**Background**
A supplier of robot wrist equipment sells to machine builders and integrators, who put its units between a small robot and a gripper. Hoses and cables run along the arm limit how far the last axis can turn, and they break there. The supplier needs a rotary feedthrough: a passive module that passes compressed air and electric signals to a tool that turns without end. It is a premium product: reliability comes before price, but a price must still be defensible at about 400 units a year.

**Goals**
- Four separate air channels, 10 bar, each as free as a 2 mm bore, with M5 ports at both ends.
- Six circuits, 60 V and 1 A, through eight-pole M12 connectors. Cable plugs up to 20 mm across must pass each other.
- Endless turning both ways at up to 110 rpm.
- Payload 20 kg, at 3 g, with its centre 100 mm beyond the tool face.
- Running drag below 3 N m with any set of channels at 10 bar.
- Electrical wear parts replaceable without disturbing the rotary air seals.

**Constraints**
- Robot face and tool face to ISO 9409-1-40-4-M6, with their pin holes in line.
- At most 110 mm from face to face. Everything within 95 mm of the axis, hoses and cable plugs aside. At most 2.5 kg.
- The fixed side is held by the customer's 12 mm rod on the robot's wrist. It is parallel to the axis, 69 mm from it, and reaches 60 mm below the robot face. It may not be perfectly aligned.
- Whatever meets the rod must survive a 300 N knock. A snagged cable may pull a connector sideways with 150 N.
- IP54; ambient 5 to 60 °C; continuous turning at full speed and pressure possible.
- No drive, brake or electronics. Fuses and air shut-off belong to the robot cell.

## Design

**What turns and what stands still**

The robot's last axis turns the tool, so the load path can be solid from robot to tool. Only a light ring carrying the hoses and the cable has to stand still around it. The bearings then see hose pull, the ring's weight and the rod's reaction, but none of the payload.

The worst load on the rotor is 20 kg at 3 g, about 600 N, acting 100 mm beyond the tool face.

**One screw through the middle**

Both faces carry the same four M6 positions on a 40 mm circle. Long bolts through the whole unit on that circle would need a shaft of about 40 + 6.6 + 2 × 3 = 53 mm. Seal drag grows with the square of the diameter, so that costs (53/45)² = 1.39 times the drag of a 45 mm shaft.

I split the rotor instead. A robot flange is bolted to the robot first. One M10 × 80 tie screw, reached through the tool face, then draws tool flange and shaft against it.

The joint under the robot flange lies 188 mm from the load, so it sees 600 N × 0.188 m = 113 N m. At 55 N m the screw gives roughly 55 / (0.2 × 0.010) = 27.5 kN, and I count on 22 to 33 kN. The shaft's end is relieved inside diameter 32, so only the rim bears. After the cuts for screw heads the rim has about 215 mm² and a kern radius of 8.3 mm. It stays shut to 22 kN × 8.3 mm = 183 N m. A full face, with a kern radius of 5.7 mm at best, would reach only 125 N m.

The tool flange's joint sees 600 × 0.130 = 78 N m and holds to about 115 N m.

Under the tie screw's head the pressure reaches 33 kN / 106 mm² = 311 MPa. That would dent 6061-T6, so the tool flange is 7075-T6. So is the robot flange, whose pad sees about 215 MPa. Four M4 screws hold shaft and tool flange together when the unit is off the robot. Dowels of 4 mm index both joints.

**Four channels, five seals**

Each fixed port feeds a ring groove round the shaft. A cross hole in the shaft is open to that groove at every angle and leads to a lengthwise bore.

Two seals for each channel would make eight. The three extra grooves with their lands add 3 × 3.4 = 10.2 mm, which brings the unit to 109.7 mm and uses up the height limit. I let neighbours share a seal: five rings, 7 mm apart. The price is that a worn shared ring leaks from one channel into the next. Such a leak could open a gripper and drop 20 kg on someone, so the data sheet demands valves that vent every idle channel, never block it, and a gripper that holds its load without air. Whether buyers can grant both is still to be asked, so the hazard stays open.

The seals are bought double-acting PTFE rings on FKM O-rings. All run on one diameter, so pressure gives no thrust. At 45 mm and 110 rpm they slide at 0.26 m/s. The shaft is stainless 420, hardened and ground to Ra 0.2 on the seal track.

Outside each end seal lies a gallery with a filtered vent. Leaking air escapes there and crosses neither a bearing nor the slip ring.

**Getting the air out past the tool threads**

The shaft's air bores sit at radius 14. A radial drilling from the tool flange's side at port height would cut through the M6 tool threads at radius 20. The passages therefore slant outwards at 40° and meet the M5 ports behind the threads, with about 2 mm of wall. Small O-rings seal the step from shaft to flange.

**A slip ring round the bearing**

Six flat tracks at 2 mm pitch, outside the 58 mm hub, would reach radius 41 and push the chamber wall out by 4 mm. A drum needs height instead, and the M12 connector beside it needs that height anyway. The drum also surrounds the housing's lower bearing neck for almost 7 mm, so part of its height costs nothing.

The tracks are brass rings, gold-plated, with a 90° vee. PET washers stand 1.5 mm proud between them, which gives a surface path of 1.5 + 0.5 + 1.5 = 3.5 mm at 60 V. Each track has one brush of 0.3 mm gold-plated phosphor bronze wire with two legs. A slit comb holds the legs over their tracks.

**Cables that pass each other**

The input connector sits on a fixed cover and the output on a turning cover below it. Their axes pass 23 mm apart, which leaves 3 mm between 20 mm plugs. The covers themselves pass 1 mm apart. Angled plugs must be clocked to lead away from each other. The standard asks only 30 V of an eight-pole M12, so both connectors are of a make rated 60 V.

Inside, leads of 0.8 mm run from the input to the brush board, and from the drum through a slot to a second board and the output. There is a plug at each board. The hoses go into four ports at the back of the housing.

**Holding the fixed side**

Two posts, 13.1 mm apart, straddle the 12 mm rod. The play keeps a badly aligned rod from forcing the bearings. Posts in one piece with the housing would need bar of over 160 mm diameter, so they are separate and screwed on.

A 300 N knock at the tip gives 300 × 38.5 = 11.6 N m and 30 MPa at the root. The M6 screw, at 8 kN, keeps the post seated to 8 kN × 2.3 mm = 18 N m. On the bearings it is 300 × 79 / 47.5 = 500 N each, against a static rating of about 3.5 kN for a 61808. The lower bearing locates the housing with a snap ring; the upper one floats.

**Making 400 a year**

At this number no casting or die pays. Housing, brush ring and flanges are turned, then milled and drilled. The shaft is turned, drilled, hardened and ground; the posts are only turned. The covers are milled. Aluminium parts are hard anodised, which also gives the dust lips their running tracks. The drum's carrier and end ring are turned from phenolic laminate.

**Assembly and service**

1. Seals go into the housing, then the shaft with its lower bearing, the snap ring and the upper bearing.
2. The brush ring is screwed under the housing.
3. The tool flange, with its drum, is screwed to the shaft from above.
4. The two covers close the back.
5. The robot flange, tie screw, posts and plugs follow.

The brushes come out with the fixed cover. For the drum, that cover goes first, then the robot flange and the four M4 screws. The drum then unplugs behind the turning cover and comes off with three screws. The shaft stays in its seals.

**Check against the brief**

- Air, four channels at 10 bar: the narrowest drilling, 3 mm, has 7.1 mm² against 3.1 mm² for a 2 mm bore. The loss in the bends isn't summed, so flow and tightness are to be tested.
- Six circuits, 60 V and 1 A: the 3.5 mm between tracks exceeds the 2 mm that IEC 60664-1 asks at 63 V and pollution degree 3. Behind the washers the rings lie only 0.5 mm apart, in glue, and the board plugs are rated for just 1 A, so insulation and heating need a test. Contact noise and brush life are to be tested, since the wire and the gold on the tracks will wear.
- M12 plugs of 20 mm: met, with 3 mm between them. The lower plug stands 1.5 mm past the tool face, so a wide tool must leave room for it.
- Endless turning: met, there is no stop. Running at 110 rpm is to be tested.
- Payload: met at both rotor joints, 183 against 113 N m and 115 against 78 N m. At the robot face 120 N m puts at most 120 / 0.040 = 3 kN on one M6 screw, which holds about three times that.
- Drag below 3 N m: estimated at 2.2 N m with every other channel at 10 bar, the worst set; to be tested, at 5 °C too.
- Continuous duty: **missed at the extreme.** 2.2 N m × 11.5 rad/s is 25 W. The estimated rise of 35 to 45 K on top of 60 °C would reach the limit of NBR, so all rubber, the bearings' seals included, is the dearer FKM. The connectors, plugs and greases still have to be checked against the heat measured at full duty, since 105 °C is only an estimate, and any that fall short replaced; the model has none chosen for that heat. Until then this duty needs cooler air or lower pressure. The data sheet has to state this limit and the heat, once measured, so that hoses and cable plugs are chosen to stand it. A yellow hot-surface mark, glued into a shallow seat on the housing's side, warns hands off until it has cooled.
- Faces to ISO 9409-1-40-4-M6, pins in line: met, with 25 mm pilots, M6 on a 40 mm circle and both 6 mm pin holes at 90°.
- Height: met, 99.5 of 110 mm. Radius: met, 82 of 95 mm, at the post tips.
- Mass: about 2 kg by estimate; to be weighed.
- Rod and knock: met. The posts reach 79 mm out, past the rod's far side at 75 mm, and lie above its end. The post sees 30 MPa, or 79 MPa with the screw's preload, and yields at about 240 MPa.
- Snagged cable: 150 N × 27.5 mm puts at most about 142 N on each of the two most loaded cover screws, when the pull is along the unit's axis. Even three times that, for a cable plug's added length, is far below the 1.5 kN or so at which a stainless M2.5 yields; met there. The bought connector is to be tested.
- IP54: lips, cover O-rings and filtered vents are provided; to be tested.
- Service: met for brushes and drum.
- Price: not costed; parts and assembly have to be priced at 400 a year before release.

design.py (build123d, millimetres) builds the pieces and their assembly, and ends with product, the parts list, where each made piece names the folder of its shop programs. Its other words: bodies: what moves as one, the first standing still; joins: how the copies of a body hold; joints: a tree, each at 0 in the pose drawn; flexible: thin and springy; cables: drawn only; order: each copy with the way it comes from, and how far; show: about six seconds of the product at work; stands: false if it is held, hung or bolted down; mounted: what a wall, door or bench holds; part_of: the larger machine; carries: the load of its use; yearly: how many are made in a year; spec: the ratings, loads, sizes and flows of such a product; turn: leaves its place by turning; drives: what moves each axis; tools: tool points with their payload; tolerances: datums, sizes and fits that matter, by piece. Part 1 of 2:

FILE: design.py
"""Rotary feedthrough for a robot wrist: four air channels (10 bar) and six circuits (60 V, 1 A), 110 rpm.

Rotor: robot flange, steel shaft, tool flange with the slip ring drum, drawn together by one M10 tie screw.
Stator: housing with the seals and the torque posts, and the brush ring under it.
The robot flange is bolted to the robot first; the tie screw is then reached through the tool face.
The brush block comes out with the stator cover, which goes first when the tool side is taken off; two screws from outside free it, and it unplugs.
The drum unplugs behind the rotor cover and comes off the tool flange with three screws.
"""
from math import cos, radians, sin, sqrt, tan
from typing import NamedTuple

from build123d import *


class Drilling(NamedTuple):
    """A drilled hole; with size it is reamed, with size and pitch tapped."""
    d: float
    depth: float        # to the end of the full diameter
    mouth: float = 0    # 90 degree countersink
    size: float = 0
    length: float = 0   # reamed or tapped depth
    pitch: float = 0


DRILL_POINT = 140
EDGE = 0.5              # usual chamfer
SMALL_EDGE = 0.3
SEAM_EDGE = 0.1
RUN_GAP = 0.5           # between rotor and stator faces
PILOT_PLAY = 0.03       # comes off each spigot
END_PLAY = 0.1          # keeps the flanges on the shaft's ends and off the inner rings

# ISO 9409-1-40-4-M6, on the robot face and the tool face
ISO_RADIUS, ISO_PILOT_D = 20, 25
ISO_ANGLES, ISO_PIN_ANGLE = (45, 135, 225, 315), 90
ISO_PIN = Drilling(5.8, 8, 6.6, 6, 7)
ISO_THREAD = Drilling(5, 12.5, 6.6, 6, 10.5, 1)
ISO_RECESS = 6

# The stack, from the tool face up
BODY_D = 95
TOOL_H, RING_H, HOUSING_H, FLANGE_H = 18.5, 21, 42.5, 16.5
RING_Z = TOOL_H + RUN_GAP
HOUSING_Z = RING_Z + RING_H
FLANGE_Z = HOUSING_Z + HOUSING_H + RUN_GAP + FLANGE_H
SHAFT_Z = 30

# Bearings 61808-2RS; the lower one locates, the upper one floats
BEARING_BORE, BEARING_D, BEARING_W = 40, 52, 7
INNER_SHOULDER_D, OUTER_SHOULDER_D = 43.6, 49
BEARING_GRIP, BEARING_FLOAT = 0.01, 0.3
SNAP_D, SNAP_W, SNAP_T, SNAP_B = 53.5, 1.6, 1.5, 2.3

# Shaft
TRACK_D, TRACK_L, LEAD_IN = 45, 40.5, 3
TRACK_RA = 0.2          # um; plunge-ground, free of lead, for the PTFE rings
SHAFT_PILOT_L = 3.5
TRACK_FROM = SHAFT_PILOT_L + BEARING_W
TRACK_TO = TRACK_FROM + TRACK_L
SHAFT_L = TRACK_TO + BEARING_W + END_PLAY
TIE_BORE_D, HUB_D, HUB_SOCKET = 11, 15, 12
HUB_ROOM_D, HUB_ROOM = 16, 5.5
END_RELIEF_D, END_RELIEF = 32, 0.5      # the robot flange bears only on the rim outside this, where the tie screw's force resists tilting best
RELIEF_D, RELIEF_W = 39.4, 1.2
RELIEF_Z = (TRACK_FROM - RELIEF_W / 2, TRACK_TO + RELIEF_W / 2)
BORE_RADIUS = 14        # air bores and rotor screws
AIR_BORE_D, AIR_D, CROSS_MOUTH = 4, 3.5, 4
ROTOR_SCREW_ANGLES, ROTOR_SCREW_L = (0, 90, 180, 270), 40
ROTOR_SCREW_HOLE_D, ROTOR_SCREW_SEAT_D, ROTOR_SCREW_SEAT, ROTOR_SCREW_SEAT_R = 4.5, 8, 32, 0.5
DOWEL_D, DOWEL_L = 4, 12
DOWEL_FIT = 0.02       # dowels are this tight in one piece and this free in the other
DOWEL_TIGHT = Drilling(3.8, 7.5, 4.6, DOWEL_D - DOWEL_FIT, DOWEL_L / 2)
DOWEL_FREE = Drilling(3.8, 7.5, 4.6, DOWEL_D + DOWEL_FIT, 6.5)
TOOL_DOWEL_AT = (9, 15)     # radius, angle
FLANGE_DOWEL_AT = (11, 315)

# Air: channel 1 is the top one; heights are above the housing's lower face
CHANNEL_PITCH = 7
CHANNEL_Z = [HOUSING_H / 2 + CHANNEL_PITCH * (1.5 - k) for k in range(4)]
SEAL_Z = [HOUSING_H / 2 + CHANNEL_PITCH * (k - 2) for k in range(5)]
SEAL_GROOVE_D, SEAL_GROOVE_W, SEAL_LAND = TRACK_D + 4.9, 2.2, 1.2
SEAL_T, SEAL_W, ENERGISER_CORD = 0.85, 2, 1.8       # light series; the energiser is squeezed by 11 %
AIR_GROOVE_D, AIR_GROOVE_W, FEED_D = 52, 2.4, 3
INLET_X, INLET_Y = (6, -6, 6, -6), 44.5
TRANSFER_BORE, TRANSFER_CORD, TRANSFER_SEAT_D, TRANSFER_SEAT = 5, 1.5, 8, 1.15

# A gallery between each end seal and its bearing lets leak air out through a filter
LOW_GALLERY = SEAL_Z[0] - SEAL_GROOVE_W / 2 - SEAL_LAND
TOP_GALLERY = SEAL_Z[-1] + SEAL_GROOVE_W / 2 + SEAL_LAND
VENT_BORE_D, VENT_FACE_D, VENT_HEAD_D, VENT_HEAD_H, VENT_L, VENT_KEY = 2, 6, 5.5, 2.5, 3, 2
VENT_PORT = Drilling(2.5, 6, 3.4, 3, 4.5, 0.5)
VENT_OFFSET = VENT_BORE_D / 2 + 0.1
VENTS_AT = [(INLET_X[0], INLET_Y, LOW_GALLERY - VENT_OFFSET), (INLET_X[1], INLET_Y, TOP_GALLERY + VENT_OFFSET)]

# Dust seals: springless lips that point outward and run on fine-turned, hard-anodised tracks
TOP_TRACK_D, LOW_TRACK_D = 60, 75
DUST_SECTION, DUST_W, DUST_GRIP, LIP_BITE = 3.5, 2.5, 0.3, 0.2
TOP_DUST_SEAT_D, LOW_DUST_SEAT_D = TOP_TRACK_D + 2 * DUST_SECTION, LOW_TRACK_D + 2 * DUST_SECTION
LIP_LEAD_IN = 1

# M5 x 0.8 air ports and their plugs
PORT_FACE_D = 10.5
INLET = Drilling(4.2, 8, 5.4, 5, 6, 0.8)
PLUG_D, PLUG_H, PLUG_L, PLUG_KEY = 8, 3, 4, 2.5
PLUG_RING_T = 0.5

# Robot flange; its origin is the middle of the robot face
FLANGE_D, FLANGE_EDGE = 72.5, 2
SPIGOT_H, SPIGOT_EDGE, SPIGOT_ROOT_R = 4.5, 1, 0.4
FLANGE_SEAT = FLANGE_Z - SHAFT_Z - SHAFT_L      # depth of the pad that bears on the shaft
FLANGE_RECESS_D, FLANGE_RECESS = TOP_TRACK_D + 2 * RUN_GAP, FLANGE_SEAT - RUN_GAP
HUB_END, HUB_NECK_D, HUB_ROOT_R = 22.5, 15.2, 1
HUB_BORE_D, TIE_THREAD_END = 10.5, 16.5     # the hub's end is only a pilot: the thread begins near the flange's body
BOLT_HOLE = Drilling(6.6, 7, 7.2)
BOLT_SEAT_D, BOLT_SEAT = 11, 5
NOTCH_D = 5
FLANGE_DOWEL = Drilling(3.8, FLANGE_SEAT + 1.5, 4.6, DOWEL_FREE.size, FLANGE_SEAT + 0.5)
TIE_D, TIE_PITCH, TIE_MOUTH, TIE_L = 10, 1.5, 10.8, 80

# Housing; its origin is the middle of its lower face
HOUSING_D, HOUSING_BORE = 93.5, TRACK_D + 0.4
FACE_GROOVE_D, FACE_GROOVE_W, FACE_GROOVE_DEPTH, FACE_EDGE = 77.5, 1.5, 1, 0.2
LOW_NECK_D, LOW_NECK_L = 57, 9.5
LOW_SHOULDER = SHAFT_Z + TRACK_FROM - HOUSING_Z
TOP_SHOULDER = SHAFT_Z + TRACK_TO - HOUSING_Z - BEARING_FLOAT
TOP_NECK_END = TOP_SHOULDER + BEARING_FLOAT + BEARING_W
CHAMBER_D, HOUSING_PILOT_L, HOUSING_PILOT_PLAY = 74, 2, 0.1
HOUSING_SCREW_RADIUS, HOUSING_SCREW_ANGLES = 40, range(0, 360, 60)
HOUSING_SCREW_SEAT_D, HOUSING_SCREW_HOLE_D = 6, 3.4
HOUSING_SCREW_SEAT, HOUSING_SCREW_L = 24, 30
PIN_D, PIN_L, RING_PIN_AT = 3, 8, (42, 270)
PIN_TIGHT = Drilling(2.8, 6, 3.6, PIN_D - DOWEL_FIT, 5)
PIN_FREE = Drilling(2.8, 4.5, 3.6, PIN_D + DOWEL_FIT, 3.5)
FRONT_THREAD_Z, FRONT_THREAD = 33, Drilling(4.2, 10, 7, 5, 8, 0.8)
GAUGE_ANGLE, GAUGE_RADIUS = 50, 44.5    # second port of channel 1, plugged
HEAT_MARK_D, HEAT_MARK_AT = 16, (45.5, 330, HOUSING_H / 2)      # radius, angle, height; between two housing screws

# Torque posts: a 12 mm rod on the robot's wrist lies between them
POST_D, POST_L, POST_EDGE = 16, 38.5, 0.5
POST_X, POST_Y, POST_Z = 14.5, -40.5, 13.5
POST_MOUTH_D, POST_MOUTH, POST_HOLE_D, POST_SCREW_L = 11, 12.5, 6.6, 35
POST_PLAY = 0.1
POST_THREAD = Drilling(5, 12.5, 6.6, 6, 10.7, 1)

# Brush ring; its origin is the middle of its lower face
SEAM_D, SEAM_GAP = 90, 0.5      # the open seam under the housing
RING_THREAD = Drilling(2.5, 8.2, 3.4, 3, 7, 0.5)
RECESS_D, RECESS_X, RECESS_Y, RECESS_Z = 12, 13, -43, 9.5
RECESS_THREAD = Drilling(3.3, 6.5, 4.4, 4, 5, 0.7)
FRONT_HOLE = Drilling(3, 5)
BREATHER_ANGLE, BREATHER_RADIUS, BREATHER_Z = 180, 44, 7
BREATHER_PORT = Drilling(4.2, 8, 5.4, 5, 6, 0.8)

# Tool flange; its origin is the middle of the tool face
PORT_Z, PORT_RADIUS = 8, 45.5
PORT = Drilling(4.2, 17, 5.4, 5, 6, 0.8)
LABEL_L, LABEL_W, LABEL_Z, LABEL_Y, LABEL_T, LABEL_PLAY = 25, 9, 10.5, -45.5, 0.5, 0.4
TIE_SEAT_D, TIE_SEAT = 17.5, 18
COLLAR_TOP, DRUM_HUB_D, DRUM_SEAT_Z = 21, 58, 24.5
RIM_TOP = SHAFT_Z + SHAFT_PILOT_L - END_PLAY
ROTOR_THREAD = Drilling(3.3, 10.7, 4.4, 4, 9.3, 0.7)
SLANT = 40
SLANT_TOP = SHAFT_Z - TRANSFER_SEAT
SLANT_L = (SLANT_TOP - PORT_Z) / cos(radians(SLANT))

# Connector covers at the back, seated metal to metal; the origin of each is the middle of its flange face
COVER_W, COVER_T, COVER_R = 40, 13.5, 4
STATOR_COVER_H, ROTOR_COVER_H = 20, 18
STATOR_COVER_Z, ROTOR_COVER_Z = RING_Z + RING_H / 2, 9.5
FLAT_Y = 43
WINDOW_W, WINDOW_H, WINDOW_R, WINDOW_PLAY = 26, 14, 3, 0.1
COVER_SPIGOT_W, COVER_SPIGOT_H = WINDOW_W - WINDOW_PLAY, WINDOW_H - WINDOW_PLAY
COVER_CORD, COVER_GROOVE_W, COVER_GROOVE_DEPTH = 1, 1.5, 0.8
POCKET_W, POCKET_H, COVER_WALL = 16, 12.4, 5
ROTOR_WINDOW_Y, LEAD_POCKET_Y = 36.5, 25
COVER_KEY_AT, COVER_KEY_HOLE = (-17.2, 0), Drilling(3.3, 3.5, 3.8)      # a pin at one end: a cover seats one way round only
COVER_SCREWS = [(x, y) for x in (-16.5, 16.5) for y in (-5.5, 5.5)]
COVER_HOLE_D, COVER_SEAT_D, COVER_SEAT, COVER_SCREW_L = 2.9, 5, 7.5, 12
COVER_THREAD = Drilling(2.05, 6.5, 2.9, 2.5, 5.6, 0.45)

# M12 x 1 connectors, A-coded, 8 poles (IEC 61076-2-101); six poles are used
# They pass each other 23 apart, for cable plugs up to 21 across. Each is clocked, then locked by its nut; an angled plug must lead away from the other connector.
M12_D, M12_PITCH, M12_L, M12_HEX, M12_HEX_H = 12, 1, 14, 15, 3.5
INPUT_AT, OUTPUT_AT = (0, -2), (0, 1)       # on their covers, whose y points down
CONNECTOR_THREAD = Drilling(11, 7.5, 12.4, M12_D, 7, M12_PITCH)
POLE_RADIUS, KEY_ANGLE, CUP_D, CUP_END = 2.75, 270, 1.2, 7
POLE_ANGLES = [KEY_ANGLE + 45 * k for k in range(1, 8)]

# Slip ring drum; its base runs close in the chamber and shields the tracks from the dust seal
TRACK_PITCH, CONTACT_W, WASHER_T = 2, 1.5, 0.5
CONTACT_Z = [STATOR_COVER_Z + TRACK_PITCH * (k - 2.5) for k in range(6)]
CONTACT_BORE, CONTACT_D, VEE_DEPTH = 63, 67, 0.5
BARRIER_D, CAP_T, GLUE_PLAY, DRUM_PLAY = 70, 2, 0.1, 0.06
CARRIER_Z = COLLAR_TOP + 0.2
CARRIER_BASE_D, CARRIER_BASE_H = CHAMBER_D - 0.4, 1.5
CARRIER_STEP = CONTACT_Z[0] - CONTACT_W / 2 - CARRIER_Z
CARRIER_H = CONTACT_Z[-1] + CONTACT_W / 2 + CAP_T - CARRIER_Z
WEB_BORE, WEB_FROM, WEB_T = INNER_SHOULDER_D + 1, DRUM_SEAT_Z - CARRIER_Z, 2.5
DRUM_SCREW_RADIUS, DRUM_SCREW_ANGLES, DRUM_SCREW_L, DRUM_HOLE_D = 25.7, (30, 150, 270), 8, 2.9
DRUM_THREAD = Drilling(2.05, 7.5, 2.9, 2.5, 6.5, 0.45)
CARRIER_PIN_AT, CARRIER_PIN_HOLE_D = (DRUM_SCREW_RADIUS, 180), 3.1
LEAD_SLOT_AT, LEAD_SLOT_L, LEAD_SLOT_W = (-2, 31.9), 8, 4
PLUG_SLOT_L, PLUG_SLOT_END = 12, 12.5       # in the tool flange: the drum's plug passes through it
LEAD_D, LEAD_PITCH, LEAD_LANES = 0.8, 0.9, (1.5, -0.5, -2.5, -1.5, 0.5, 2.5)
LEAD_BEND_R = 2.5

# Terminal boards, one on each cover: the stator's carries the brushes, the rotor's takes the output's leads in the same slots
BOARD_W, BOARD_H, BOARD_T, BOARD_R, BOARD_Y = 25.4, 12.6, 1.6, 2.5, 39
BOARD_SCREW_X, BOARD_HOLE_D, BOARD_SCREW_L = 10.5, 2.2, 5
BOARD_SCREWS = [(-BOARD_SCREW_X, 0), (BOARD_SCREW_X, 0)]
BOARD_DOWELS = [(x, 3.6) for x in (-10.2, 10.2)]        # both near one edge: the brush block fits its cover one way round only
BOARD_SLOTS = [STATOR_COVER_Z - z for z in CONTACT_Z]
BOARD_THREAD = Drilling(1.6, 5.2, 2.3, 2, 4.2, 0.4)
COVER_SPIGOT = FLAT_Y - BOARD_Y - BOARD_T
HEADER_X, HEADER_PITCH, HEADER_L, HEADER_W, HEADER_H, MATED_H = 5.25, 1.25, 9.25, 3.2, 4.2, 5.7
HEADER_PIN_D, HEADER_PIN_HOLE_D, HEADER_PIN_H, HEADER_TAIL = 0.4, 0.5, 3.7, 2.3
HEADER_WAYS = [HEADER_PITCH * (2.5 - k) for k in range(6)]

# Brushes
BRUSH_D, BRUSH_BEND_R, BRUSH_BASE, BRUSH_OVERRUN = 0.3, 0.6, 2.5, 1.5
BRUSH_FOOT_W, BRUSH_FOOT_L, BRUSH_SLOT_L, BRUSH_SLOT_W = 1.8, 2.4, 2.6, 0.7
BRUSH_DIVE, BRUSH_ANGLE, BRUSH_PRELOAD = 55, 19, 5      # degrees; the preload gives 0.08 N a leg
BRUSH_Y = BOARD_Y - BRUSH_D / 2
BRUSH_RADIUS = CONTACT_D / 2 - VEE_DEPTH + BRUSH_D / sqrt(2)

# Brush comb: its six slits keep each leg within 0.2 of its track's middle, in soldering and in use; its origin is the middle of the face on the board
COMB_T, COMB_MIDDLE_T, COMB_MIDDLE_W = 4.5, 3.5, 16.6
SLIT_W, SLIT_SAW_D, SLIT_SAW_Z = 0.4, 16, -7.4
TAIL_ROOM_L, TAIL_ROOM_W, TAIL_ROOM = 9, 2.5, 1.2
COMB_DOWEL_D, COMB_DOWEL_L = 2, 8
COMB_DOWEL = Drilling(1.8, COMB_T + 1.5, 2.5, COMB_DOWEL_D + DOWEL_FIT, COMB_T + 0.5)
COMB_THREAD = BOARD_THREAD._replace(depth=COMB_T + 2, length=COMB_T + 1)
COVER_DOWEL = COMB_DOWEL._replace(depth=3.5, length=2.5)
COMB_SCREW_L, COMB_SCREW_HOLE_D, COMB_SCREW_SEAT_D = 20, 2.3, 5.2
SEALING_WASHER_D, SEALING_WASHER_T = 5, 0.3
COMB_SCREW_SEAT = COMB_SCREW_L - SEALING_WASHER_T - COVER_SPIGOT - BOARD_T - COMB_T


# ---------------------------------------------------------------- places and tools

def polar(radius, angle):
    return radius * cos(radians(angle)), radius * sin(radians(angle))


def circle_of(radius, angles):
    return [polar(radius, angle) for angle in angles]


def top(x, y, z):
    return Pos(x, y, z)


def bottom(x, y, z):
    return Pos(x, y, z) * Rot(180, 0, 0)


def front(x, y, z):
    return Pos(x, y, z) * Rot(90, 0, 0)


def back(x, y, z):
    return Pos(x, y, z) * Rot(-90, 0, 0)


def radial(radius, angle, z):
    return Rot(0, 0, angle) * Pos(radius, 0, z) * Rot(0, 90, 0)


def half_section(*outline):
    """Half section of a turned piece, from (diameter, z) corners."""
    with BuildSketch(Plane.XZ) as half:
        Polygon(*[(d / 2, z) for d, z in outline], align=None)
    return half.sketch


def groove(inner_d, outer_d, middle, width):
    low, high = middle - width / 2, middle + width / 2
    return half_section((inner_d, low), (outer_d, low), (outer_d, high), (inner_d, high))


def ring(inner_d, outer_d, height, edge):
    """Half section of a ring that stands on z = 0, with its four edges broken."""
    with BuildSketch(Plane.XZ) as half:
        with Locations(((inner_d + outer_d) / 4, height / 2)):
            Rectangle((outer_d - inner_d) / 2, height)
        chamfer(half.vertices(), edge)
    return half.sketch


class Drill(BasePartObject):
    """Cuts a Drilling down from each location."""
    _applies_to = [BuildPart._tag]

    def __init__(self, hole):
        neck = hole.size or hole.d
        outline = [(0, 0), (hole.mouth, 0), (neck, (neck - hole.mouth) / 2)] if hole.mouth else [(0, 0), (neck, 0)]
        if hole.size:
            outline += [(hole.size, -hole.length), (hole.d, -hole.length)]
        outline += [(hole.d, -hole.depth), (0, -hole.depth - hole.d / 2 / tan(radians(DRILL_POINT / 2)))]
        half = Face(Wire.make_polygon([(d / 2, 0, z) for d, z in outline]))
        super().__init__(Solid.revolve(half, 360, Axis.Z), mode=Mode.SUBTRACT)


ON_FACE = (Align.CENTER, Align.CENTER, Align.MIN)
UNDER_FACE = (Align.CENTER, Align.CENTER, Align.MAX)


# ---------------------------------------------------------------- rotor

SPIGOT_D, FLANGE_HUB_D = ISO_PILOT_D - PILOT_PLAY, HUB_D - PILOT_PLAY
FLANGE_TOP_SIDE = [
    (SPIGOT_D - 2 * SPIGOT_EDGE, SPIGOT_H), (SPIGOT_D, SPIGOT_H - SPIGOT_EDGE), (SPIGOT_D, 0),
    (FLANGE_D - 2 * FLANGE_EDGE, 0), (FLANGE_D, -FLANGE_EDGE)]
FLANGE_UNDERSIDE = [
    (FLANGE_HUB_D - 2 * EDGE, -HUB_END), (FLANGE_HUB_D, -HUB_END + EDGE), (FLANGE_HUB_D, -FLANGE_H),
    (FLANGE_D - 2 * SMALL_EDGE, -FLANGE_H), (FLANGE_D, -FLANGE_H + SMALL_EDGE)]
HUB_BORE = [(HUB_BORE_D + 2 * SMALL_EDGE, -HUB_END), (HUB_BORE_D, SMALL_EDGE - HUB_END), (HUB_BORE_D, -TIE_THREAD_END - (HUB_BORE_D - TIE_D) / 2)]


def round_edge(part, d, z):
    """The circular edge of diameter d at height z."""
    return [edge for edge in part.edges().filter_by(GeomType.CIRCLE) if abs(2 * edge.radius - d) + abs(edge.arc_center.Z - z) < 0.001]


def make_robot_flange():
    sink = (TIE_MOUTH - TIE_D) / 2
    with BuildPart() as flange:
        revolve(half_section(
            (TIE_D, SPIGOT_H - sink), (TIE_MOUTH, SPIGOT_H), *FLANGE_TOP_SIDE, *FLANGE_UNDERSIDE[::-1],
            *HUB_BORE, (TIE_D, -TIE_THREAD_END)), Axis.Z)
        fillet(round_edge(flange, SPIGOT_D, 0), SPIGOT_ROOT_R)
        # Recess over the housing's neck, with the pad that bears on the shaft and the dust seal's seat
        revolve(half_section(
            (HUB_NECK_D, -FLANGE_H), (HUB_NECK_D, -FLANGE_SEAT), (INNER_SHOULDER_D, -FLANGE_SEAT),
            (INNER_SHOULDER_D, -FLANGE_RECESS), (FLANGE_RECESS_D, -FLANGE_RECESS), (FLANGE_RECESS_D, DUST_W - FLANGE_H),
            (TOP_DUST_SEAT_D, DUST_W - FLANGE_H), (TOP_DUST_SEAT_D, SMALL_EDGE - FLANGE_H),
            (TOP_DUST_SEAT_D + 2 * SMALL_EDGE, -FLANGE_H)), Axis.Z, mode=Mode.SUBTRACT)
        fillet(round_edge(flange, HUB_NECK_D, -FLANGE_SEAT), HUB_ROOT_R)
        with Locations(*circle_of(ISO_RADIUS, ISO_ANGLES)):
            Drill(BOLT_HOLE)
            with Locations((0, 0, -BOLT_SEAT)):
                Cylinder(BOLT_SEAT_D / 2, FLANGE_H, align=UNDER_FACE, mode=Mode.SUBTRACT)
        with Locations(polar(ISO_RADIUS, ISO_PIN_ANGLE)):
            Drill(ISO_PIN)
        # The dowel's hole notches the spigot
        with Locations(polar(*FLANGE_DOWEL_AT)):
            Cylinder(NOTCH_D / 2, SPIGOT_H, align=ON_FACE, mode=Mode.SUBTRACT)
            Drill(FLANGE_DOWEL)
    return flange.part


SHAFT_PILOT_D, JOURNAL_D = BEARING_BORE - PILOT_PLAY, BEARING_BORE + BEARING_GRIP
SHAFT_OUTSIDE = [
    (SHAFT_PILOT_D - 2 * EDGE, 0), (SHAFT_PILOT_D, EDGE), (SHAFT_PILOT_D, SHAFT_PILOT_L), (JOURNAL_D, SHAFT_PILOT_L),
    (JOURNAL_D, TRACK_FROM), (INNER_SHOULDER_D, TRACK_FROM), (TRACK_D, TRACK_FROM + (TRACK_D - INNER_SHOULDER_D) / 2),
    (TRACK_D, TRACK_TO - LEAD_IN), (INNER_SHOULDER_D, TRACK_TO), (JOURNAL_D, TRACK_TO),
    (JOURNAL_D, SHAFT_L - EDGE), (JOURNAL_D - 2 * EDGE, SHAFT_L)]
CROSS_Z = [HOUSING_Z + z - SHAFT_Z for z in CHANNEL_Z]
AIR_BORES = [Drilling(AIR_BORE_D, z + AIR_BORE_D / 2) for z in CROSS_Z]
CROSS_HOLE = Drilling(AIR_D, TRACK_D / 2 - BORE_RADIUS, CROSS_MOUTH)
END_FLOOR = SHAFT_L - END_RELIEF
SHAFT_SOCKET = [
    (END_RELIEF_D, SHAFT_L), (END_RELIEF_D - 2 * END_RELIEF, END_FLOOR), (HUB_ROOM_D + 2 * SMALL_EDGE, END_FLOOR),
    (HUB_ROOM_D, END_FLOOR - SMALL_EDGE), (HUB_ROOM_D, SHAFT_L - HUB_ROOM), (HUB_D, SHAFT_L - HUB_ROOM - EDGE),
    (HUB_D, SHAFT_L - HUB_SOCKET), (TIE_BORE_D, SHAFT_L - HUB_SOCKET - (HUB_D - TIE_BORE_D) / 2)]


def make_shaft():
    with BuildPart() as shaft:
        revolve(half_section((TIE_BORE_D, 0), *SHAFT_OUTSIDE, *SHAFT_SOCKET), Axis.Z)
        with BuildSketch(Plane.XZ):
            with Locations(*[(RELIEF_D / 2 + RELIEF_W, z) for z in RELIEF_Z]):
                SlotOverall(2 * RELIEF_W, RELIEF_W)
        revolve(axis=Axis.Z, mode=Mode.SUBTRACT)
        for angle, bore, z in zip(ISO_ANGLES, AIR_BORES, CROSS_Z):
            with Locations(bottom(*polar(BORE_RADIUS, angle), 0)):
                Drill(bore)
            with Locations(radial(TRACK_D / 2, angle, z)):
                Drill(CROSS_HOLE)
        with Locations(*circle_of(BORE_RADIUS, ROTOR_SCREW_ANGLES)):
            Hole(ROTOR_SCREW_HOLE_D / 2)
            with Locations((0, 0, ROTOR_SCREW_SEAT)):
                Cylinder(ROTOR_SCREW_SEAT_D / 2, SHAFT_L, align=ON_FACE, mode=Mode.SUBTRACT)
        floors = shaft.faces().filter_by(Plane.XY).filter_by_position(Axis.Z, ROTOR_SCREW_SEAT - EDGE, ROTOR_SCREW_SEAT + EDGE)
        fillet([floor.outer_wire().edge() for floor in floors], ROTOR_SCREW_SEAT_R)
        with Locations(bottom(*polar(*TOOL_DOWEL_AT), 0), top(*polar(*FLANGE_DOWEL_AT), END_FLOOR)):
            Drill(DOWEL_TIGHT)
    return shaft.part


TOOL_HUB_D = DRUM_HUB_D - DRUM_PLAY
TOOL_TOP_SIDE = [
    (INNER_SHOULDER_D - 2 * SMALL_EDGE, RIM_TOP), (INNER_SHOULDER_D, RIM_TOP - SMALL_EDGE), (INNER_SHOULDER_D, DRUM_SEAT_Z),
    (TOOL_HUB_D - 2 * EDGE, DRUM_SEAT_Z), (TOOL_HUB_D, DRUM_SEAT_Z - EDGE), (TOOL_HUB_D, COLLAR_TOP),
    (LOW_TRACK_D - LIP_LEAD_IN, COLLAR_TOP), (LOW_TRACK_D, COLLAR_TOP - LIP_LEAD_IN), (LOW_TRACK_D, TOOL_H),
    (BODY_D - 2 * SEAM_EDGE, TOOL_H), (BODY_D, TOOL_H - SEAM_EDGE)]
TOOL_SOCKET = [
    (BEARING_BORE + 2 * SMALL_EDGE, RIM_TOP), (BEARING_BORE, RIM_TOP - SMALL_EDGE), (BEARING_BORE, SHAFT_Z), (TIE_BORE_D, SHAFT_Z)]
TOOL_RECESS = [
    (ISO_PILOT_D + 2 * EDGE, 0), (ISO_PILOT_D, EDGE), (ISO_PILOT_D, ISO_RECESS), (TIE_SEAT_D, ISO_RECESS),
    (TIE_SEAT_D, TIE_SEAT), (TIE_BORE_D, TIE_SEAT)]
SLANT_START = 2         # the slanted drill starts above the O-ring's seat
SLANTED = Drilling(AIR_D, SLANT_START + SLANT_L)


def slanted(angle):
    """Where the slanted passage of the port at this angle starts; z points back up out of it."""
    return Rot(0, 0, angle) * Pos(BORE_RADIUS, 0, SLANT_TOP) * Rot(0, -SLANT, 0) * Pos(0, 0, SLANT_START)


def make_tool_flange():
    with BuildPart() as flange:
        revolve(half_section(
            *TOOL_SOCKET[::-1], *TOOL_TOP_SIDE, (BODY_D, EDGE), (BODY_D - 2 * EDGE, 0), *TOOL_RECESS), Axis.Z)
        # Tool face
        with Locations(*[bottom(*at, 0) for at in circle_of(ISO_RADIUS, ISO_ANGLES)]):
            Drill(ISO_THREAD)
        with Locations(bottom(*polar(ISO_RADIUS, ISO_PIN_ANGLE), 0)):
            Drill(ISO_PIN)
        # Each channel has one exit, its radial port; the plug comes out where a hose goes in
        with Locations(*[radial(PORT_RADIUS, angle, PORT_Z) for angle in ISO_ANGLES]):
            Cylinder(PORT_FACE_D / 2, PLUG_H, align=ON_FACE, mode=Mode.SUBTRACT)
            Drill(PORT)
        with Locations(*[top(*at, SHAFT_Z) for at in circle_of(BORE_RADIUS, ISO_ANGLES)]):
            Cylinder(TRANSFER_SEAT_D / 2, TRANSFER_SEAT, align=UNDER_FACE, mode=Mode.SUBTRACT)
        with Locations(*[slanted(angle) for angle in ISO_ANGLES]):
            Drill(SLANTED)
        # Joints to the shaft and to the drum
        with Locations(*[top(*at, SHAFT_Z) for at in circle_of(BORE_RADIUS, ROTOR_SCREW_ANGLES)]):
            Drill(ROTOR_THREAD)
        with Locations(top(*polar(*TOOL_DOWEL_AT), SHAFT_Z)):
            Drill(DOWEL_FREE)
        with Locations(*[top(*at, DRUM_SEAT_Z) for at in circle_of(DRUM_SCREW_RADIUS, DRUM_SCREW_ANGLES)]):
            Drill(DRUM_THREAD)
        with Locations(top(*polar(*CARRIER_PIN_AT), DRUM_SEAT_Z)):
            Drill(PIN_TIGHT)
        with BuildSketch(front(0, LABEL_Y, LABEL_Z)):
            SlotOverall(LABEL_L, LABEL_W)
        extrude(amount=LABEL_W, mode=Mode.SUBTRACT)
        # Seat of the cover, room for its board, and way of the drum's leads
        with Locations(back(0, FLAT_Y, ROTOR_COVER_Z)):
            Box(BODY_D, BODY_D, COVER_T, align=ON_FACE, mode=Mode.SUBTRACT)
            with Locations(*COVER_SCREWS):
                Drill(COVER_THREAD)
            with Locations(COVER_KEY_AT):
                Drill(PIN_TIGHT)
        with BuildSketch(back(0, FLAT_Y, ROTOR_COVER_Z)):
            RectangleRounded(WINDOW_W, WINDOW_H, WINDOW_R)
        extrude(amount=ROTOR_WINDOW_Y - FLAT_Y, mode=Mode.SUBTRACT)
        with BuildSketch(back(0, FLAT_Y, ROTOR_COVER_Z)):
            RectangleRounded(POCKET_W, POCKET_H, WINDOW_R)
        extrude(amount=LEAD_POCKET_Y - FLAT_Y, mode=Mode.SUBTRACT)
        with BuildSketch(top(*LEAD_SLOT_AT, COLLAR_TOP)):
            SlotOverall(PLUG_SLOT_L, LEAD_SLOT_W)
        extrude(amount=PLUG_SLOT_END - COLLAR_TOP, mode=Mode.SUBTRACT)
    return flange.part


# ---------------------------------------------------------------- stator

HOUSING_PILOT_D = CHAMBER_D - HOUSING_PILOT_PLAY
HOUSING_TOP_SIDE = [
    (TOP_TRACK_D - LIP_LEAD_IN, TOP_NECK_END), (TOP_TRACK_D, TOP_NECK_END - LIP_LEAD_IN), (TOP_TRACK_D, HOUSING_H),
    (HOUSING_D - 2 * EDGE, HOUSING_H), (HOUSING_D, HOUSING_H - EDGE)]
HOUSING_UNDERSIDE = [
    (LOW_NECK_D - 2 * SMALL_EDGE, -LOW_NECK_L), (LOW_NECK_D, SMALL_EDGE - LOW_NECK_L), (LOW_NECK_D, -HOUSING_PILOT_L),
    (HOUSING_PILOT_D - 2 * SMALL_EDGE, -HOUSING_PILOT_L), (HOUSING_PILOT_D, SMALL_EDGE - HOUSING_PILOT_L),
    (HOUSING_PILOT_D, 0), (HOUSING_D - 2 * SMALL_EDGE, 0), (HOUSING_D, SMALL_EDGE)]
HOUSING_LOW_SEAT = [
    (BEARING_D + 2 * EDGE, -LOW_NECK_L), (BEARING_D, EDGE - LOW_NECK_L), (BEARING_D, LOW_SHOULDER),
    (OUTER_SHOULDER_D, LOW_SHOULDER), (OUTER_SHOULDER_D, LOW_GALLERY), (HOUSING_BORE, LOW_GALLERY)]
HOUSING_TOP_SEAT = [
    (BEARING_D + 2 * EDGE, TOP_NECK_END), (BEARING_D, TOP_NECK_END - EDGE), (BEARING_D, TOP_SHOULDER),
    (OUTER_SHOULDER_D, TOP_SHOULDER), (OUTER_SHOULDER_D, TOP_GALLERY), (HOUSING_BORE, TOP_GALLERY)]
SNAP_Z = LOW_SHOULDER - BEARING_W - SNAP_W / 2
INNER_GROOVES = (       # diameter, middle, width
    [(SNAP_D, SNAP_Z, SNAP_W)] + [(SEAL_GROOVE_D, z, SEAL_GROOVE_W) for z in SEAL_Z] + [(AIR_GROOVE_D, z, AIR_GROOVE_W) for z in CHANNEL_Z])
FEED = Drilling(FEED_D, INLET_Y - TRACK_D / 2)      # from a port into its ring groove
VENT_BORE = FEED._replace(d=VENT_BORE_D)


def make_housing():
    with BuildPart() as housing:
        revolve(half_section(*HOUSING_TOP_SEAT[::-1], *HOUSING_TOP_SIDE, *HOUSING_UNDERSIDE[::-1], *HOUSING_LOW_SEAT), Axis.Z)
        # Grooves for the snap ring, the seals and the air
        for d, middle, width in INNER_GROOVES:
            revolve(groove(TRACK_D, d, middle, width), Axis.Z, mode=Mode.SUBTRACT)
        # The face groove sets off the narrow ring round the robot flange
        inner, outer, floor = FACE_GROOVE_D - FACE_GROOVE_W, FACE_GROOVE_D + FACE_GROOVE_W, HOUSING_H - FACE_GROOVE_DEPTH
        revolve(half_section(
            (inner - 2 * FACE_EDGE, HOUSING_H), (inner, HOUSING_H - FACE_EDGE), (inner, floor),
            (outer, floor), (outer, HOUSING_H - FACE_EDGE), (outer + 2 * FACE_EDGE, HOUSING_H)), Axis.Z, mode=Mode.SUBTRACT)
        with Locations(*circle_of(HOUSING_SCREW_RADIUS, HOUSING_SCREW_ANGLES)):
            Hole(HOUSING_SCREW_HOLE_D / 2)
            with Locations((0, 0, HOUSING_H)):
                CounterSinkHole(HOUSING_SCREW_SEAT_D / 2, HOUSING_SCREW_SEAT_D / 2 + FACE_EDGE, HOUSING_H - HOUSING_SCREW_SEAT, counter_sink_angle=90)
        with Locations(bottom(*polar(*RING_PIN_AT), 0)):
            Drill(PIN_FREE)
        with Locations(front(-POST_X, POST_Y, POST_Z), front(POST_X, POST_Y, POST_Z)):
            Cylinder(POST_D / 2, POST_L, align=ON_FACE, mode=Mode.SUBTRACT)
            Drill(POST_THREAD)
        with Locations(front(0, -HOUSING_D / 2, FRONT_THREAD_Z)):
            Drill(FRONT_THREAD)
        # Four inlets at the back
        inlets = [back(x, INLET_Y, z) for x, z in zip(INLET_X, CHANNEL_Z)]
        with Locations(*inlets, radial(GAUGE_RADIUS, GAUGE_ANGLE, CHANNEL_Z[0])):
            Cylinder(PORT_FACE_D / 2, PLUG_H, align=ON_FACE, mode=Mode.SUBTRACT)
            Drill(INLET)
            Drill(FEED)
        # The two galleries' vents
        with Locations(*[back(*at) for at in VENTS_AT]):
            Cylinder(VENT_FACE_D / 2, PLUG_H, align=ON_FACE, mode=Mode.SUBTRACT)
            Drill(VENT_PORT)
            Drill(VENT_BORE)
        # Seat of the heat mark
        with Locations(radial(*HEAT_MARK_AT)):
            Cylinder(HEAT_MARK_D / 2, PLUG_H, align=ON_FACE, mode=Mode.SUBTRACT)
    return housing.part


RING_TOP_SIDE = [(SEAM_D, RING_H), (SEAM_D, RING_H - SEAM_GAP), (BODY_D - 2 * SMALL_EDGE, RING_H - SEAM_GAP), (BODY_D, RING_H - SEAM_GAP - SMALL_EDGE)]
RING_UNDERSIDE = [(BODY_D - 2 * SEAM_EDGE, 0), (BODY_D, SEAM_EDGE)]
RING_MOUTH = [(CHAMBER_D + 2 * EDGE, RING_H), (CHAMBER_D, RING_H - EDGE)]
RING_SEAL_SEAT = [(LOW_DUST_SEAT_D + 2 * SMALL_EDGE, 0), (LOW_DUST_SEAT_D, SMALL_EDGE), (LOW_DUST_SEAT_D, DUST_W), (CHAMBER_D, DUST_W)]


def make_brush_ring():
    with BuildPart() as body:
        revolve(half_section(*RING_TOP_SIDE, *RING_UNDERSIDE[::-1], *RING_SEAL_SEAT, *RING_MOUTH[::-1]), Axis.Z)
        # Joint to the housing
        with Locations(*[top(*at, RING_H) for at in circle_of(HOUSING_SCREW_RADIUS, HOUSING_SCREW_ANGLES)]):
            Drill(RING_THREAD)
        with Locations(top(*polar(*RING_PIN_AT), RING_H)):
            Drill(PIN_TIGHT)
        # Two threaded recesses and a hole between them
        with Locations(front(-RECESS_X, RECESS_Y, RECESS_Z), front(RECESS_X, RECESS_Y, RECESS_Z)):
            Cylinder(RECESS_D / 2, RECESS_D, align=ON_FACE, mode=Mode.SUBTRACT)
            Drill(RECESS_THREAD)
        with Locations(front(0, -BODY_D / 2, RECESS_Z)):
            Drill(FRONT_HOLE)
        # A breather evens out the chamber's pressure as it warms and cools
        with Locations(radial(BREATHER_RADIUS, BREATHER_ANGLE, BREATHER_Z)):
            Cylinder(PORT_FACE_D / 2, BODY_D / 2 - BREATHER_RADIUS, align=ON_FACE, mode=Mode.SUBTRACT)
            Drill(BREATHER_PORT)
        # Seat of the cover and window for the brushes
        with Locations(back(0, FLAT_Y, RING_H / 2)):
            Box(BODY_D, BODY_D, COVER_T, align=ON_FACE, mode=Mode.SUBTRACT)
            with Locations(*COVER_SCREWS):
                Drill(COVER_THREAD)
            with Locations(COVER_KEY_AT):
                Drill(PIN_TIGHT)
        with BuildSketch(back(0, FLAT_Y, RING_H / 2)):
            RectangleRounded(WINDOW_W, WINDOW_H, WINDOW_R)
        extrude(amount=-FLAT_Y, mode=Mode.SUBTRACT)
    return body.part


POST_OUTSIDE_D = POST_D - POST_PLAY
POST_OUTSIDE = [
    (POST_OUTSIDE_D - 2 * POST_EDGE, POST_L), (POST_OUTSIDE_D, POST_L - POST_EDGE), (POST_OUTSIDE_D, SMALL_EDGE), (POST_OUTSIDE_D - 2 * SMALL_EDGE, 0)]
POST_INSIDE = [
    (POST_MOUTH_D + 2 * SMALL_EDGE, POST_L), (POST_MOUTH_D, POST_L - SMALL_EDGE), (POST_MOUTH_D, POST_L - POST_MOUTH), (POST_HOLE_D, POST_L - POST_MOUTH)]


def make_post():
    with BuildPart() as post:
        revolve(half_section(*POST_OUTSIDE, (POST_HOLE_D, 0), *POST_INSIDE[::-1]), Axis.Z)
    return post.part


# ---------------------------------------------------------------- covers

def cover(height, connector_at, brush_block):
    with BuildPart() as body:
        Box(COVER_W, height, COVER_T, align=ON_FACE)
        fillet(body.edges().filter_by(Axis.Y).group_by(Axis.Z)[-1], COVER_R)
        chamfer(body.faces().filter_by(Axis.Y).edges().filter_by_position(Axis.Z, EDGE, COVER_T + EDGE), EDGE)
        # Seal groove, spigot, pocket and holes
        with BuildSketch():
            RectangleRounded(COVER_SPIGOT_W + 2 * COVER_GROOVE_W, COVER_SPIGOT_H + 2 * COVER_GROOVE_W, WINDOW_R + COVER_GROOVE_W)
        extrude(amount=COVER_GROOVE_DEPTH, mode=Mode.SUBTRACT)
        with BuildSketch(Plane.XY.offset(-COVER_SPIGOT)):
            RectangleRounded(COVER_SPIGOT_W, COVER_SPIGOT_H, WINDOW_R)
        extrude(amount=COVER_SPIGOT + COVER_GROOVE_DEPTH)
        chamfer(body.edges().group_by(Axis.Z)[0], SMALL_EDGE)
        with BuildSketch(Plane.XY.offset(-COVER_SPIGOT)):
            RectangleRounded(POCKET_W, POCKET_H, WINDOW_R)
        extrude(amount=COVER_SPIGOT + COVER_T - COVER_WALL, mode=Mode.SUBTRACT)
        with Locations((*connector_at, COVER_T)):
            Drill(CONNECTOR_THREAD)
        with Locations(*COVER_SCREWS):
            Hole(COVER_HOLE_D / 2)
            with Locations((0, 0, COVER_SEAT)):
                Cylinder(COVER_SEAT_D / 2, COVER_T, align=ON_FACE, mode=Mode.SUBTRACT)
        with Locations(bottom(*COVER_KEY_AT, 0)):
            Drill(COVER_KEY_HOLE)
        if brush_block:
            # The brush block is dowelled to the spigot and screwed from outside, clear of the brushes
            with Locations(*[bottom(*at, -COVER_SPIGOT) for at in BOARD_DOWELS]):
                Drill(COVER_DOWEL)
            with Locations(*BOARD_SCREWS):
                Hole(COMB_SCREW_HOLE_D / 2)
                with Locations((0, 0, COMB_SCREW_SEAT)):
                    Cylinder(COMB_SCREW_SEAT_D / 2, COVER_T, align=ON_FACE, mode=Mode.SUBTRACT)
        else:
            with Locations(*[bottom(*at, -COVER_SPIGOT) for at in BOARD_SCREWS]):
                Drill(BOARD_THREAD)
    return body.part


def make_stator_cover():
    return cover(STATOR_COVER_H, INPUT_AT, brush_block=True)


def make_rotor_cover():
    return cover(ROTOR_COVER_H, OUTPUT_AT, brush_block=False)


def make_label():
    with BuildPart() as label:
        with BuildSketch():
            SlotOverall(LABEL_L - LABEL_PLAY, LABEL_W - LABEL_PLAY)
        extrude(amount=LABEL_T)
    return label.part


def make_heat_mark():
    """Printed with the hot-surface sign."""
    with BuildPart() as mark:
        Cylinder((HEAT_MARK_D - LABEL_PLAY) / 2, LABEL_T, align=ON_FACE)
    return mark.part


# ---------------------------------------------------------------- slip ring

SLEEVE_D = CONTACT_BORE - GLUE_PLAY
CARRIER_OUTSIDE = [
    (SLEEVE_D - 2 * SMALL_EDGE, CARRIER_H), (SLEEVE_D, CARRIER_H - SMALL_EDGE), (SLEEVE_D, CARRIER_STEP),
    (BARRIER_D, CARRIER_STEP), (BARRIER_D, CARRIER_BASE_H), (CARRIER_BASE_D, CARRIER_BASE_H), (CARRIER_BASE_D, 0)]
CARRIER_SOCKET = [(DRUM_HUB_D + 2 * EDGE, 0), (DRUM_HUB_D, EDGE), (DRUM_HUB_D, WEB_FROM), (WEB_BORE, WEB_FROM)]
CARRIER_INSIDE = [(DRUM_HUB_D, CARRIER_H), (DRUM_HUB_D, WEB_FROM + WEB_T), (WEB_BORE, WEB_FROM + WEB_T)]


def make_ring_carrier():
    with BuildPart() as carrier:
        revolve(half_section(*CARRIER_OUTSIDE, *CARRIER_SOCKET, *CARRIER_INSIDE[::-1]), Axis.Z)
        with BuildSketch(Pos(*LEAD_SLOT_AT)):
            SlotOverall(LEAD_SLOT_L, LEAD_SLOT_W)
        extrude(amount=CARRIER_H, mode=Mode.SUBTRACT)
        with Locations(*circle_of(DRUM_SCREW_RADIUS, DRUM_SCREW_ANGLES)):
            Hole(DRUM_HOLE_D / 2)
        with Locations(polar(*CARRIER_PIN_AT)):
            Hole(CARRIER_PIN_HOLE_D / 2)
    return carrier.part


def make_contact_ring():
    half = CONTACT_W / 2
    with BuildPart() as contact:
        revolve(half_section(
            (CONTACT_BORE, -half), (CONTACT_D, -half), (CONTACT_D, -VEE_DEPTH), (CONTACT_D - 2 * VEE_DEPTH, 0),
            (CONTACT_D, VEE_DEPTH), (CONTACT_D, half), (CONTACT_BORE, half)), Axis.Z)
    return contact.part


WASHER_BORE = CONTACT_BORE + 0.3


def make_insulating_washer():
    with BuildPart() as washer:
        with BuildSketch():
            Circle(BARRIER_D / 2)
            Circle(WASHER_BORE / 2, mode=Mode.SUBTRACT)
        extrude(amount=WASHER_T)
    return washer.part


def make_end_ring():
    with BuildPart() as cap:
        revolve(groove(CONTACT_BORE, BARRIER_D, CAP_T / 2, CAP_T), Axis.Z)
    return cap.part


def brush_corners():
    """From tip to tip: the foot stands through the board, the shoulders on its pad, and each leg lies on the track as a tangent."""
    base = Vector(BRUSH_BASE, 0)
    dive, leg, outward = (Vector(*polar(1, angle)) for angle in (-BRUSH_DIVE, -BRUSH_ANGLE, 90 - BRUSH_ANGLE))
    contact = outward * BRUSH_RADIUS - Vector(0, BRUSH_Y)
    knee = base + dive * ((contact - base).dot(outward) / dive.dot(outward))
    right = [Vector(BRUSH_FOOT_W / 2, BRUSH_FOOT_L), Vector(BRUSH_FOOT_W / 2, 0), base, knee, contact + leg * BRUSH_OVERRUN]
    return [Vector(-p.X, p.Y) for p in right[::-1]] + right


def make_brush():
    corners = brush_corners()
    with BuildPart() as brush:
        with BuildLine() as path:
            FilletPolyline(*corners, radius=BRUSH_BEND_R)
        with BuildSketch(Plane(corners[0], z_dir=corners[1] - corners[0])):
            Circle(BRUSH_D / 2)
        sweep(path=path.wire())
    return brush.part


def make_brush_comb():
    with BuildPart() as comb:
        with BuildSketch():
            RectangleRounded(BOARD_W, BOARD_H, BOARD_R)
        extrude(amount=-COMB_T)
        # The middle is set back from the drum's barriers
        with Locations((0, 0, -COMB_MIDDLE_T)):
            Box(COMB_MIDDLE_W, 2 * BOARD_H, COMB_T, align=UNDER_FACE, mode=Mode.SUBTRACT)
        with Locations(*[front(0, y, SLIT_SAW_Z) for y in BOARD_SLOTS]):
            Cylinder(SLIT_SAW_D / 2, SLIT_W, mode=Mode.SUBTRACT)
        # Room for the header's tails
        with BuildSketch(Pos(HEADER_X, 0)):
            SlotOverall(TAIL_ROOM_L, TAIL_ROOM_W, rotation=90)
        extrude(amount=-TAIL_ROOM, mode=Mode.SUBTRACT)
        with Locations(*BOARD_SCREWS):
            Drill(COMB_THREAD)
        with Locations(*BOARD_DOWELS):
            Drill(COMB_DOWEL)
    return comb.part


def make_terminal_board():
    with BuildPart() as board:
        with BuildSketch():
            RectangleRounded(BOARD_W, BOARD_H, BOARD_R)
            with Locations(*BOARD_SCREWS, *BOARD_DOWELS):
                Circle(BOARD_HOLE_D / 2, mode=Mode.SUBTRACT)
            with Locations(*[(0, y) for y in BOARD_SLOTS]):
                SlotOverall(BRUSH_SLOT_L, BRUSH_SLOT_W, mode=Mode.SUBTRACT)
            with Locations(*[(HEADER_X, way) for way in HEADER_WAYS]):
                Circle(HEADER_PIN_HOLE_D / 2, mode=Mode.SUBTRACT)
        extrude(amount=BOARD_T)
    return board.part


# ---------------------------------------------------------------- bought parts

CAP_HEADS = {2: (3.8, 1.5), 2.5: (4.5, 2), 3: (5.5, 2.5), 4: (7, 3), 6: (10, 5), 10: (16, 8)}     # ISO 4762: head, key


def cap_screw(d, length):
    head, key = CAP_HEADS[d]
    with BuildPart() as screw:
        revolve(half_section(
            (0, -length), (0.8 * d, -length), (d, 0.1 * d - length), (d, 0), (head, 0), (head, 0.9 * d), (head - 0.2 * d, d), (0, d)), Axis.Z)
        with BuildSketch(Plane.XY.offset(d)):
            RegularPolygon(key / 2, 6, major_radius=False)
        extrude(amount=-0.55 * d, mode=Mode.SUBTRACT)
    return screw.part


def dowel(d, length):
    with BuildPart() as pin:
        Cylinder(d / 2, length, align=ON_FACE)
        chamfer(pin.edges().filter_by(GeomType.CIRCLE), d / 10)
    return pin.part


def o_ring(bore, cord):
    with BuildPart() as seal:
        Torus((bore + cord) / 2, cord / 2)
    return seal.part


def radial_o_ring(inner_d, outer_d, cord):
    """Centred between the two diameters that squeeze it."""
    return o_ring((inner_d + outer_d) / 2 - cord, cord)

def make_cover_o_ring():
    """As it lies in the groove round a cover's spigot."""
    with BuildSketch() as middle:
        RectangleRounded(COVER_SPIGOT_W + COVER_GROOVE_W, COVER_SPIGOT_H + COVER_GROOVE_W, WINDOW_R + COVER_GROOVE_W / 2)
    path = middle.wire()
    with BuildPart() as seal:
        with BuildSketch(Plane(path @ 0, z_dir=path % 0)):
            Circle(COVER_CORD / 2)
        sweep(path=path)
    return seal.part


def make_bearing_inner():
    with BuildPart() as inner:
        revolve(ring(BEARING_BORE, INNER_SHOULDER_D, BEARING_W, SMALL_EDGE), Axis.Z)
    return inner.part


def make_bearing_outer():
    rim_d = 48.4
    with BuildPart() as outer:
        revolve(ring(rim_d, BEARING_D, BEARING_W, SMALL_EDGE), Axis.Z)
        revolve(groove(INNER_SHOULDER_D + 0.1, rim_d, BEARING_W / 2, BEARING_W - 2 * EDGE), Axis.Z)
    return outer.part


def make_snap_ring():
    with BuildPart() as snap:
        revolve(groove(SNAP_D - 2 * SNAP_B, SNAP_D, 0, SNAP_T), Axis.Z, revolution_arc=345)
    return snap.part


def make_rotary_seal():
    with BuildPart() as seal:
        revolve(groove(TRACK_D, TRACK_D + 2 * SEAL_T, 0, SEAL_W), Axis.Z)
    return seal.part


def dust_seal(track_d):
    """Its open side, with the lip, is z = 0; the steel case lies inside the rubber"""
    case, back_t, heel, lip_t, tip_z = 0.8, 0.7, 1.2, 0.4, 0.5
    outer_d, tip_d = track_d + 2 * DUST_SECTION + DUST_GRIP, track_d - 2 * LIP_BITE
    with BuildPart() as seal:
        revolve(half_section(
            (outer_d, 0), (outer_d, DUST_W - SMALL_EDGE), (outer_d - 2 * SMALL_EDGE, DUST_W), (track_d + 2 * heel, DUST_W),
            (tip_d, tip_z), (tip_d + 2 * lip_t, tip_z / 2), (track_d + 2 * heel + lip_t / 2, DUST_W - back_t),
            (outer_d - 2 * case, DUST_W - back_t), (outer_d - 2 * case, 0)), Axis.Z)
    return seal.part


def make_port_plug():
    with BuildPart() as plug:
        revolve(half_section(
            (0, -PLUG_L), (INLET.d, -PLUG_L), (INLET.size, 0.4 - PLUG_L), (INLET.size, 0), (PLUG_D, 0),
            (PLUG_D, PLUG_H - 0.2), (PLUG_D - 0.4, PLUG_H), (0, PLUG_H)), Axis.Z)
        with BuildSketch(Plane.XY.offset(PLUG_H)):
            RegularPolygon(PLUG_KEY / 2, 6, major_radius=False)
        extrude(amount=-PLUG_H, mode=Mode.SUBTRACT)
    return plug.part


def filter_screw(d, length, head_d, head_h, key):
    with BuildPart() as screw:
        Cylinder(head_d / 2, head_h, align=ON_FACE)
        Cylinder(d / 2, length, align=UNDER_FACE)
        with BuildSketch(Plane.XY.offset(head_h)):
            RegularPolygon(key / 2, 6, major_radius=False)
        extrude(amount=-head_h, mode=Mode.SUBTRACT)
    return screw.part


def make_breather():
    return filter_screw(BREATHER_PORT.size, PLUG_L, PLUG_D, PLUG_H, PLUG_KEY)


def make_leak_vent():
    return filter_screw(VENT_PORT.size, VENT_L, VENT_HEAD_D, VENT_HEAD_H, VENT_KEY)


def flat_ring(bore, d, thickness):
    with BuildPart() as seal:
        revolve(groove(bore, d, thickness / 2, thickness), Axis.Z)
    return seal.part


POLES = circle_of(POLE_RADIUS, POLE_ANGLES) + [(0, 0)]
SOCKET_POLES = [(x, -y) for x, y in POLES]


def m12_connector(male):
    """Panel connector with its lock nut; its origin is the middle of the face that seals on the cover."""
    mouth, poles, key_angle = 9, POLES if male else SOCKET_POLES, KEY_ANGLE if male else -KEY_ANGLE
    with BuildPart() as connector:
        with BuildSketch():
            RegularPolygon(M12_HEX / 2, 6, major_radius=False)
        extrude(amount=M12_HEX_H)
        Cylinder(M12_D / 2, COVER_WALL, align=UNDER_FACE)
        with Locations(*poles):
            Cylinder(CUP_D / 2, CUP_END, align=UNDER_FACE)
        Cylinder(M12_D / 2 if male else M12_HEX / 2 - EDGE, M12_L, align=ON_FACE)
        chamfer(connector.edges().group_by(Axis.Z)[-1], EDGE)
        if male:
            with BuildSketch(Plane.XY.offset(M12_L)):
                Circle(4.2)
                with Locations(polar(4.2, key_angle)):
                    Circle(0.8, mode=Mode.SUBTRACT)     # coding key
            extrude(amount=-mouth, mode=Mode.SUBTRACT)
            with Locations(*[top(*pole, M12_L - mouth) for pole in poles]):
                Cylinder(0.4, mouth - 3, align=ON_FACE)
        else:
            with BuildSketch(Plane.XY.offset(M12_L)):
                Circle(M12_D / 2)
                Circle(4.1, mode=Mode.SUBTRACT)
                with Locations(polar(4.1, key_angle)):
                    Circle(0.9)     # coding slot
                with Locations(*poles):
                    Circle(0.5)
            extrude(amount=-mouth, mode=Mode.SUBTRACT)
    return connector.part


HEADER_WALL, FRICTION_LOCK = 0.4, 0.02     # the plug is this much wider than the header's mouth


def make_header():
    with BuildPart() as header:
        Box(HEADER_W, HEADER_L, HEADER_H, align=ON_FACE)
        with Locations((0, 0, 3 * HEADER_WALL)):
            Box(HEADER_W - 2 * HEADER_WALL, HEADER_L - 2 * HEADER_WALL, HEADER_H, align=ON_FACE, mode=Mode.SUBTRACT)
        with Locations(*[(0, way) for way in HEADER_WAYS]):
            Hole(HEADER_PIN_D / 2)
    return header.part


def make_header_pin():
    with BuildPart() as pin:
        with Locations((0, 0, -HEADER_TAIL)):
            Cylinder(HEADER_PIN_D / 2, HEADER_TAIL + HEADER_PIN_H, align=ON_FACE)
    return pin.part


def make_lead_plug():
    with BuildPart() as plug:
        with Locations((0, 0, 3 * HEADER_WALL)):
            Box(HEADER_W - 2 * HEADER_WALL + FRICTION_LOCK, HEADER_L - 2 * HEADER_WALL, MATED_H - 3 * HEADER_WALL, align=ON_FACE)
        with Locations(*[(0, way) for way in HEADER_WAYS]):
            Hole(LEAD_PITCH / 2)
    return plug.part


# ---------------------------------------------------------------- assembly

BEARING_Z = (SHAFT_Z + SHAFT_PILOT_L, SHAFT_Z + TRACK_TO)
STATOR_COVER = back(0, FLAT_Y, STATOR_COVER_Z)
ROTOR_COVER = back(0, FLAT_Y, ROTOR_COVER_Z)
COVERS = (STATOR_COVER, ROTOR_COVER)
STATOR_BOARD = back(0, BOARD_Y, STATOR_COVER_Z)
ROTOR_BOARD = front(0, BOARD_Y + BOARD_T, ROTOR_COVER_Z)        # its header faces the drum's leads
BOARDS = (STATOR_BOARD, ROTOR_BOARD)
INPUT, OUTPUT = STATOR_COVER * Pos(*INPUT_AT, COVER_T), ROTOR_COVER * Pos(*OUTPUT_AT, COVER_T)
POSTS = [front(x, POST_Y, HOUSING_Z + POST_Z) for x in (-POST_X, POST_X)]
PORTS = [radial(PORT_RADIUS, angle, PORT_Z) for angle in ISO_ANGLES] + [radial(GAUGE_RADIUS, GAUGE_ANGLE, HOUSING_Z + CHANNEL_Z[0])]

if __name__ == "__main__":
    bearing_inner, bearing_outer = make_bearing_inner(), make_bearing_outer()
    rotary_seal, energiser = make_rotary_seal(), radial_o_ring(TRACK_D + 2 * SEAL_T, SEAL_GROOVE_D, ENERGISER_CORD)
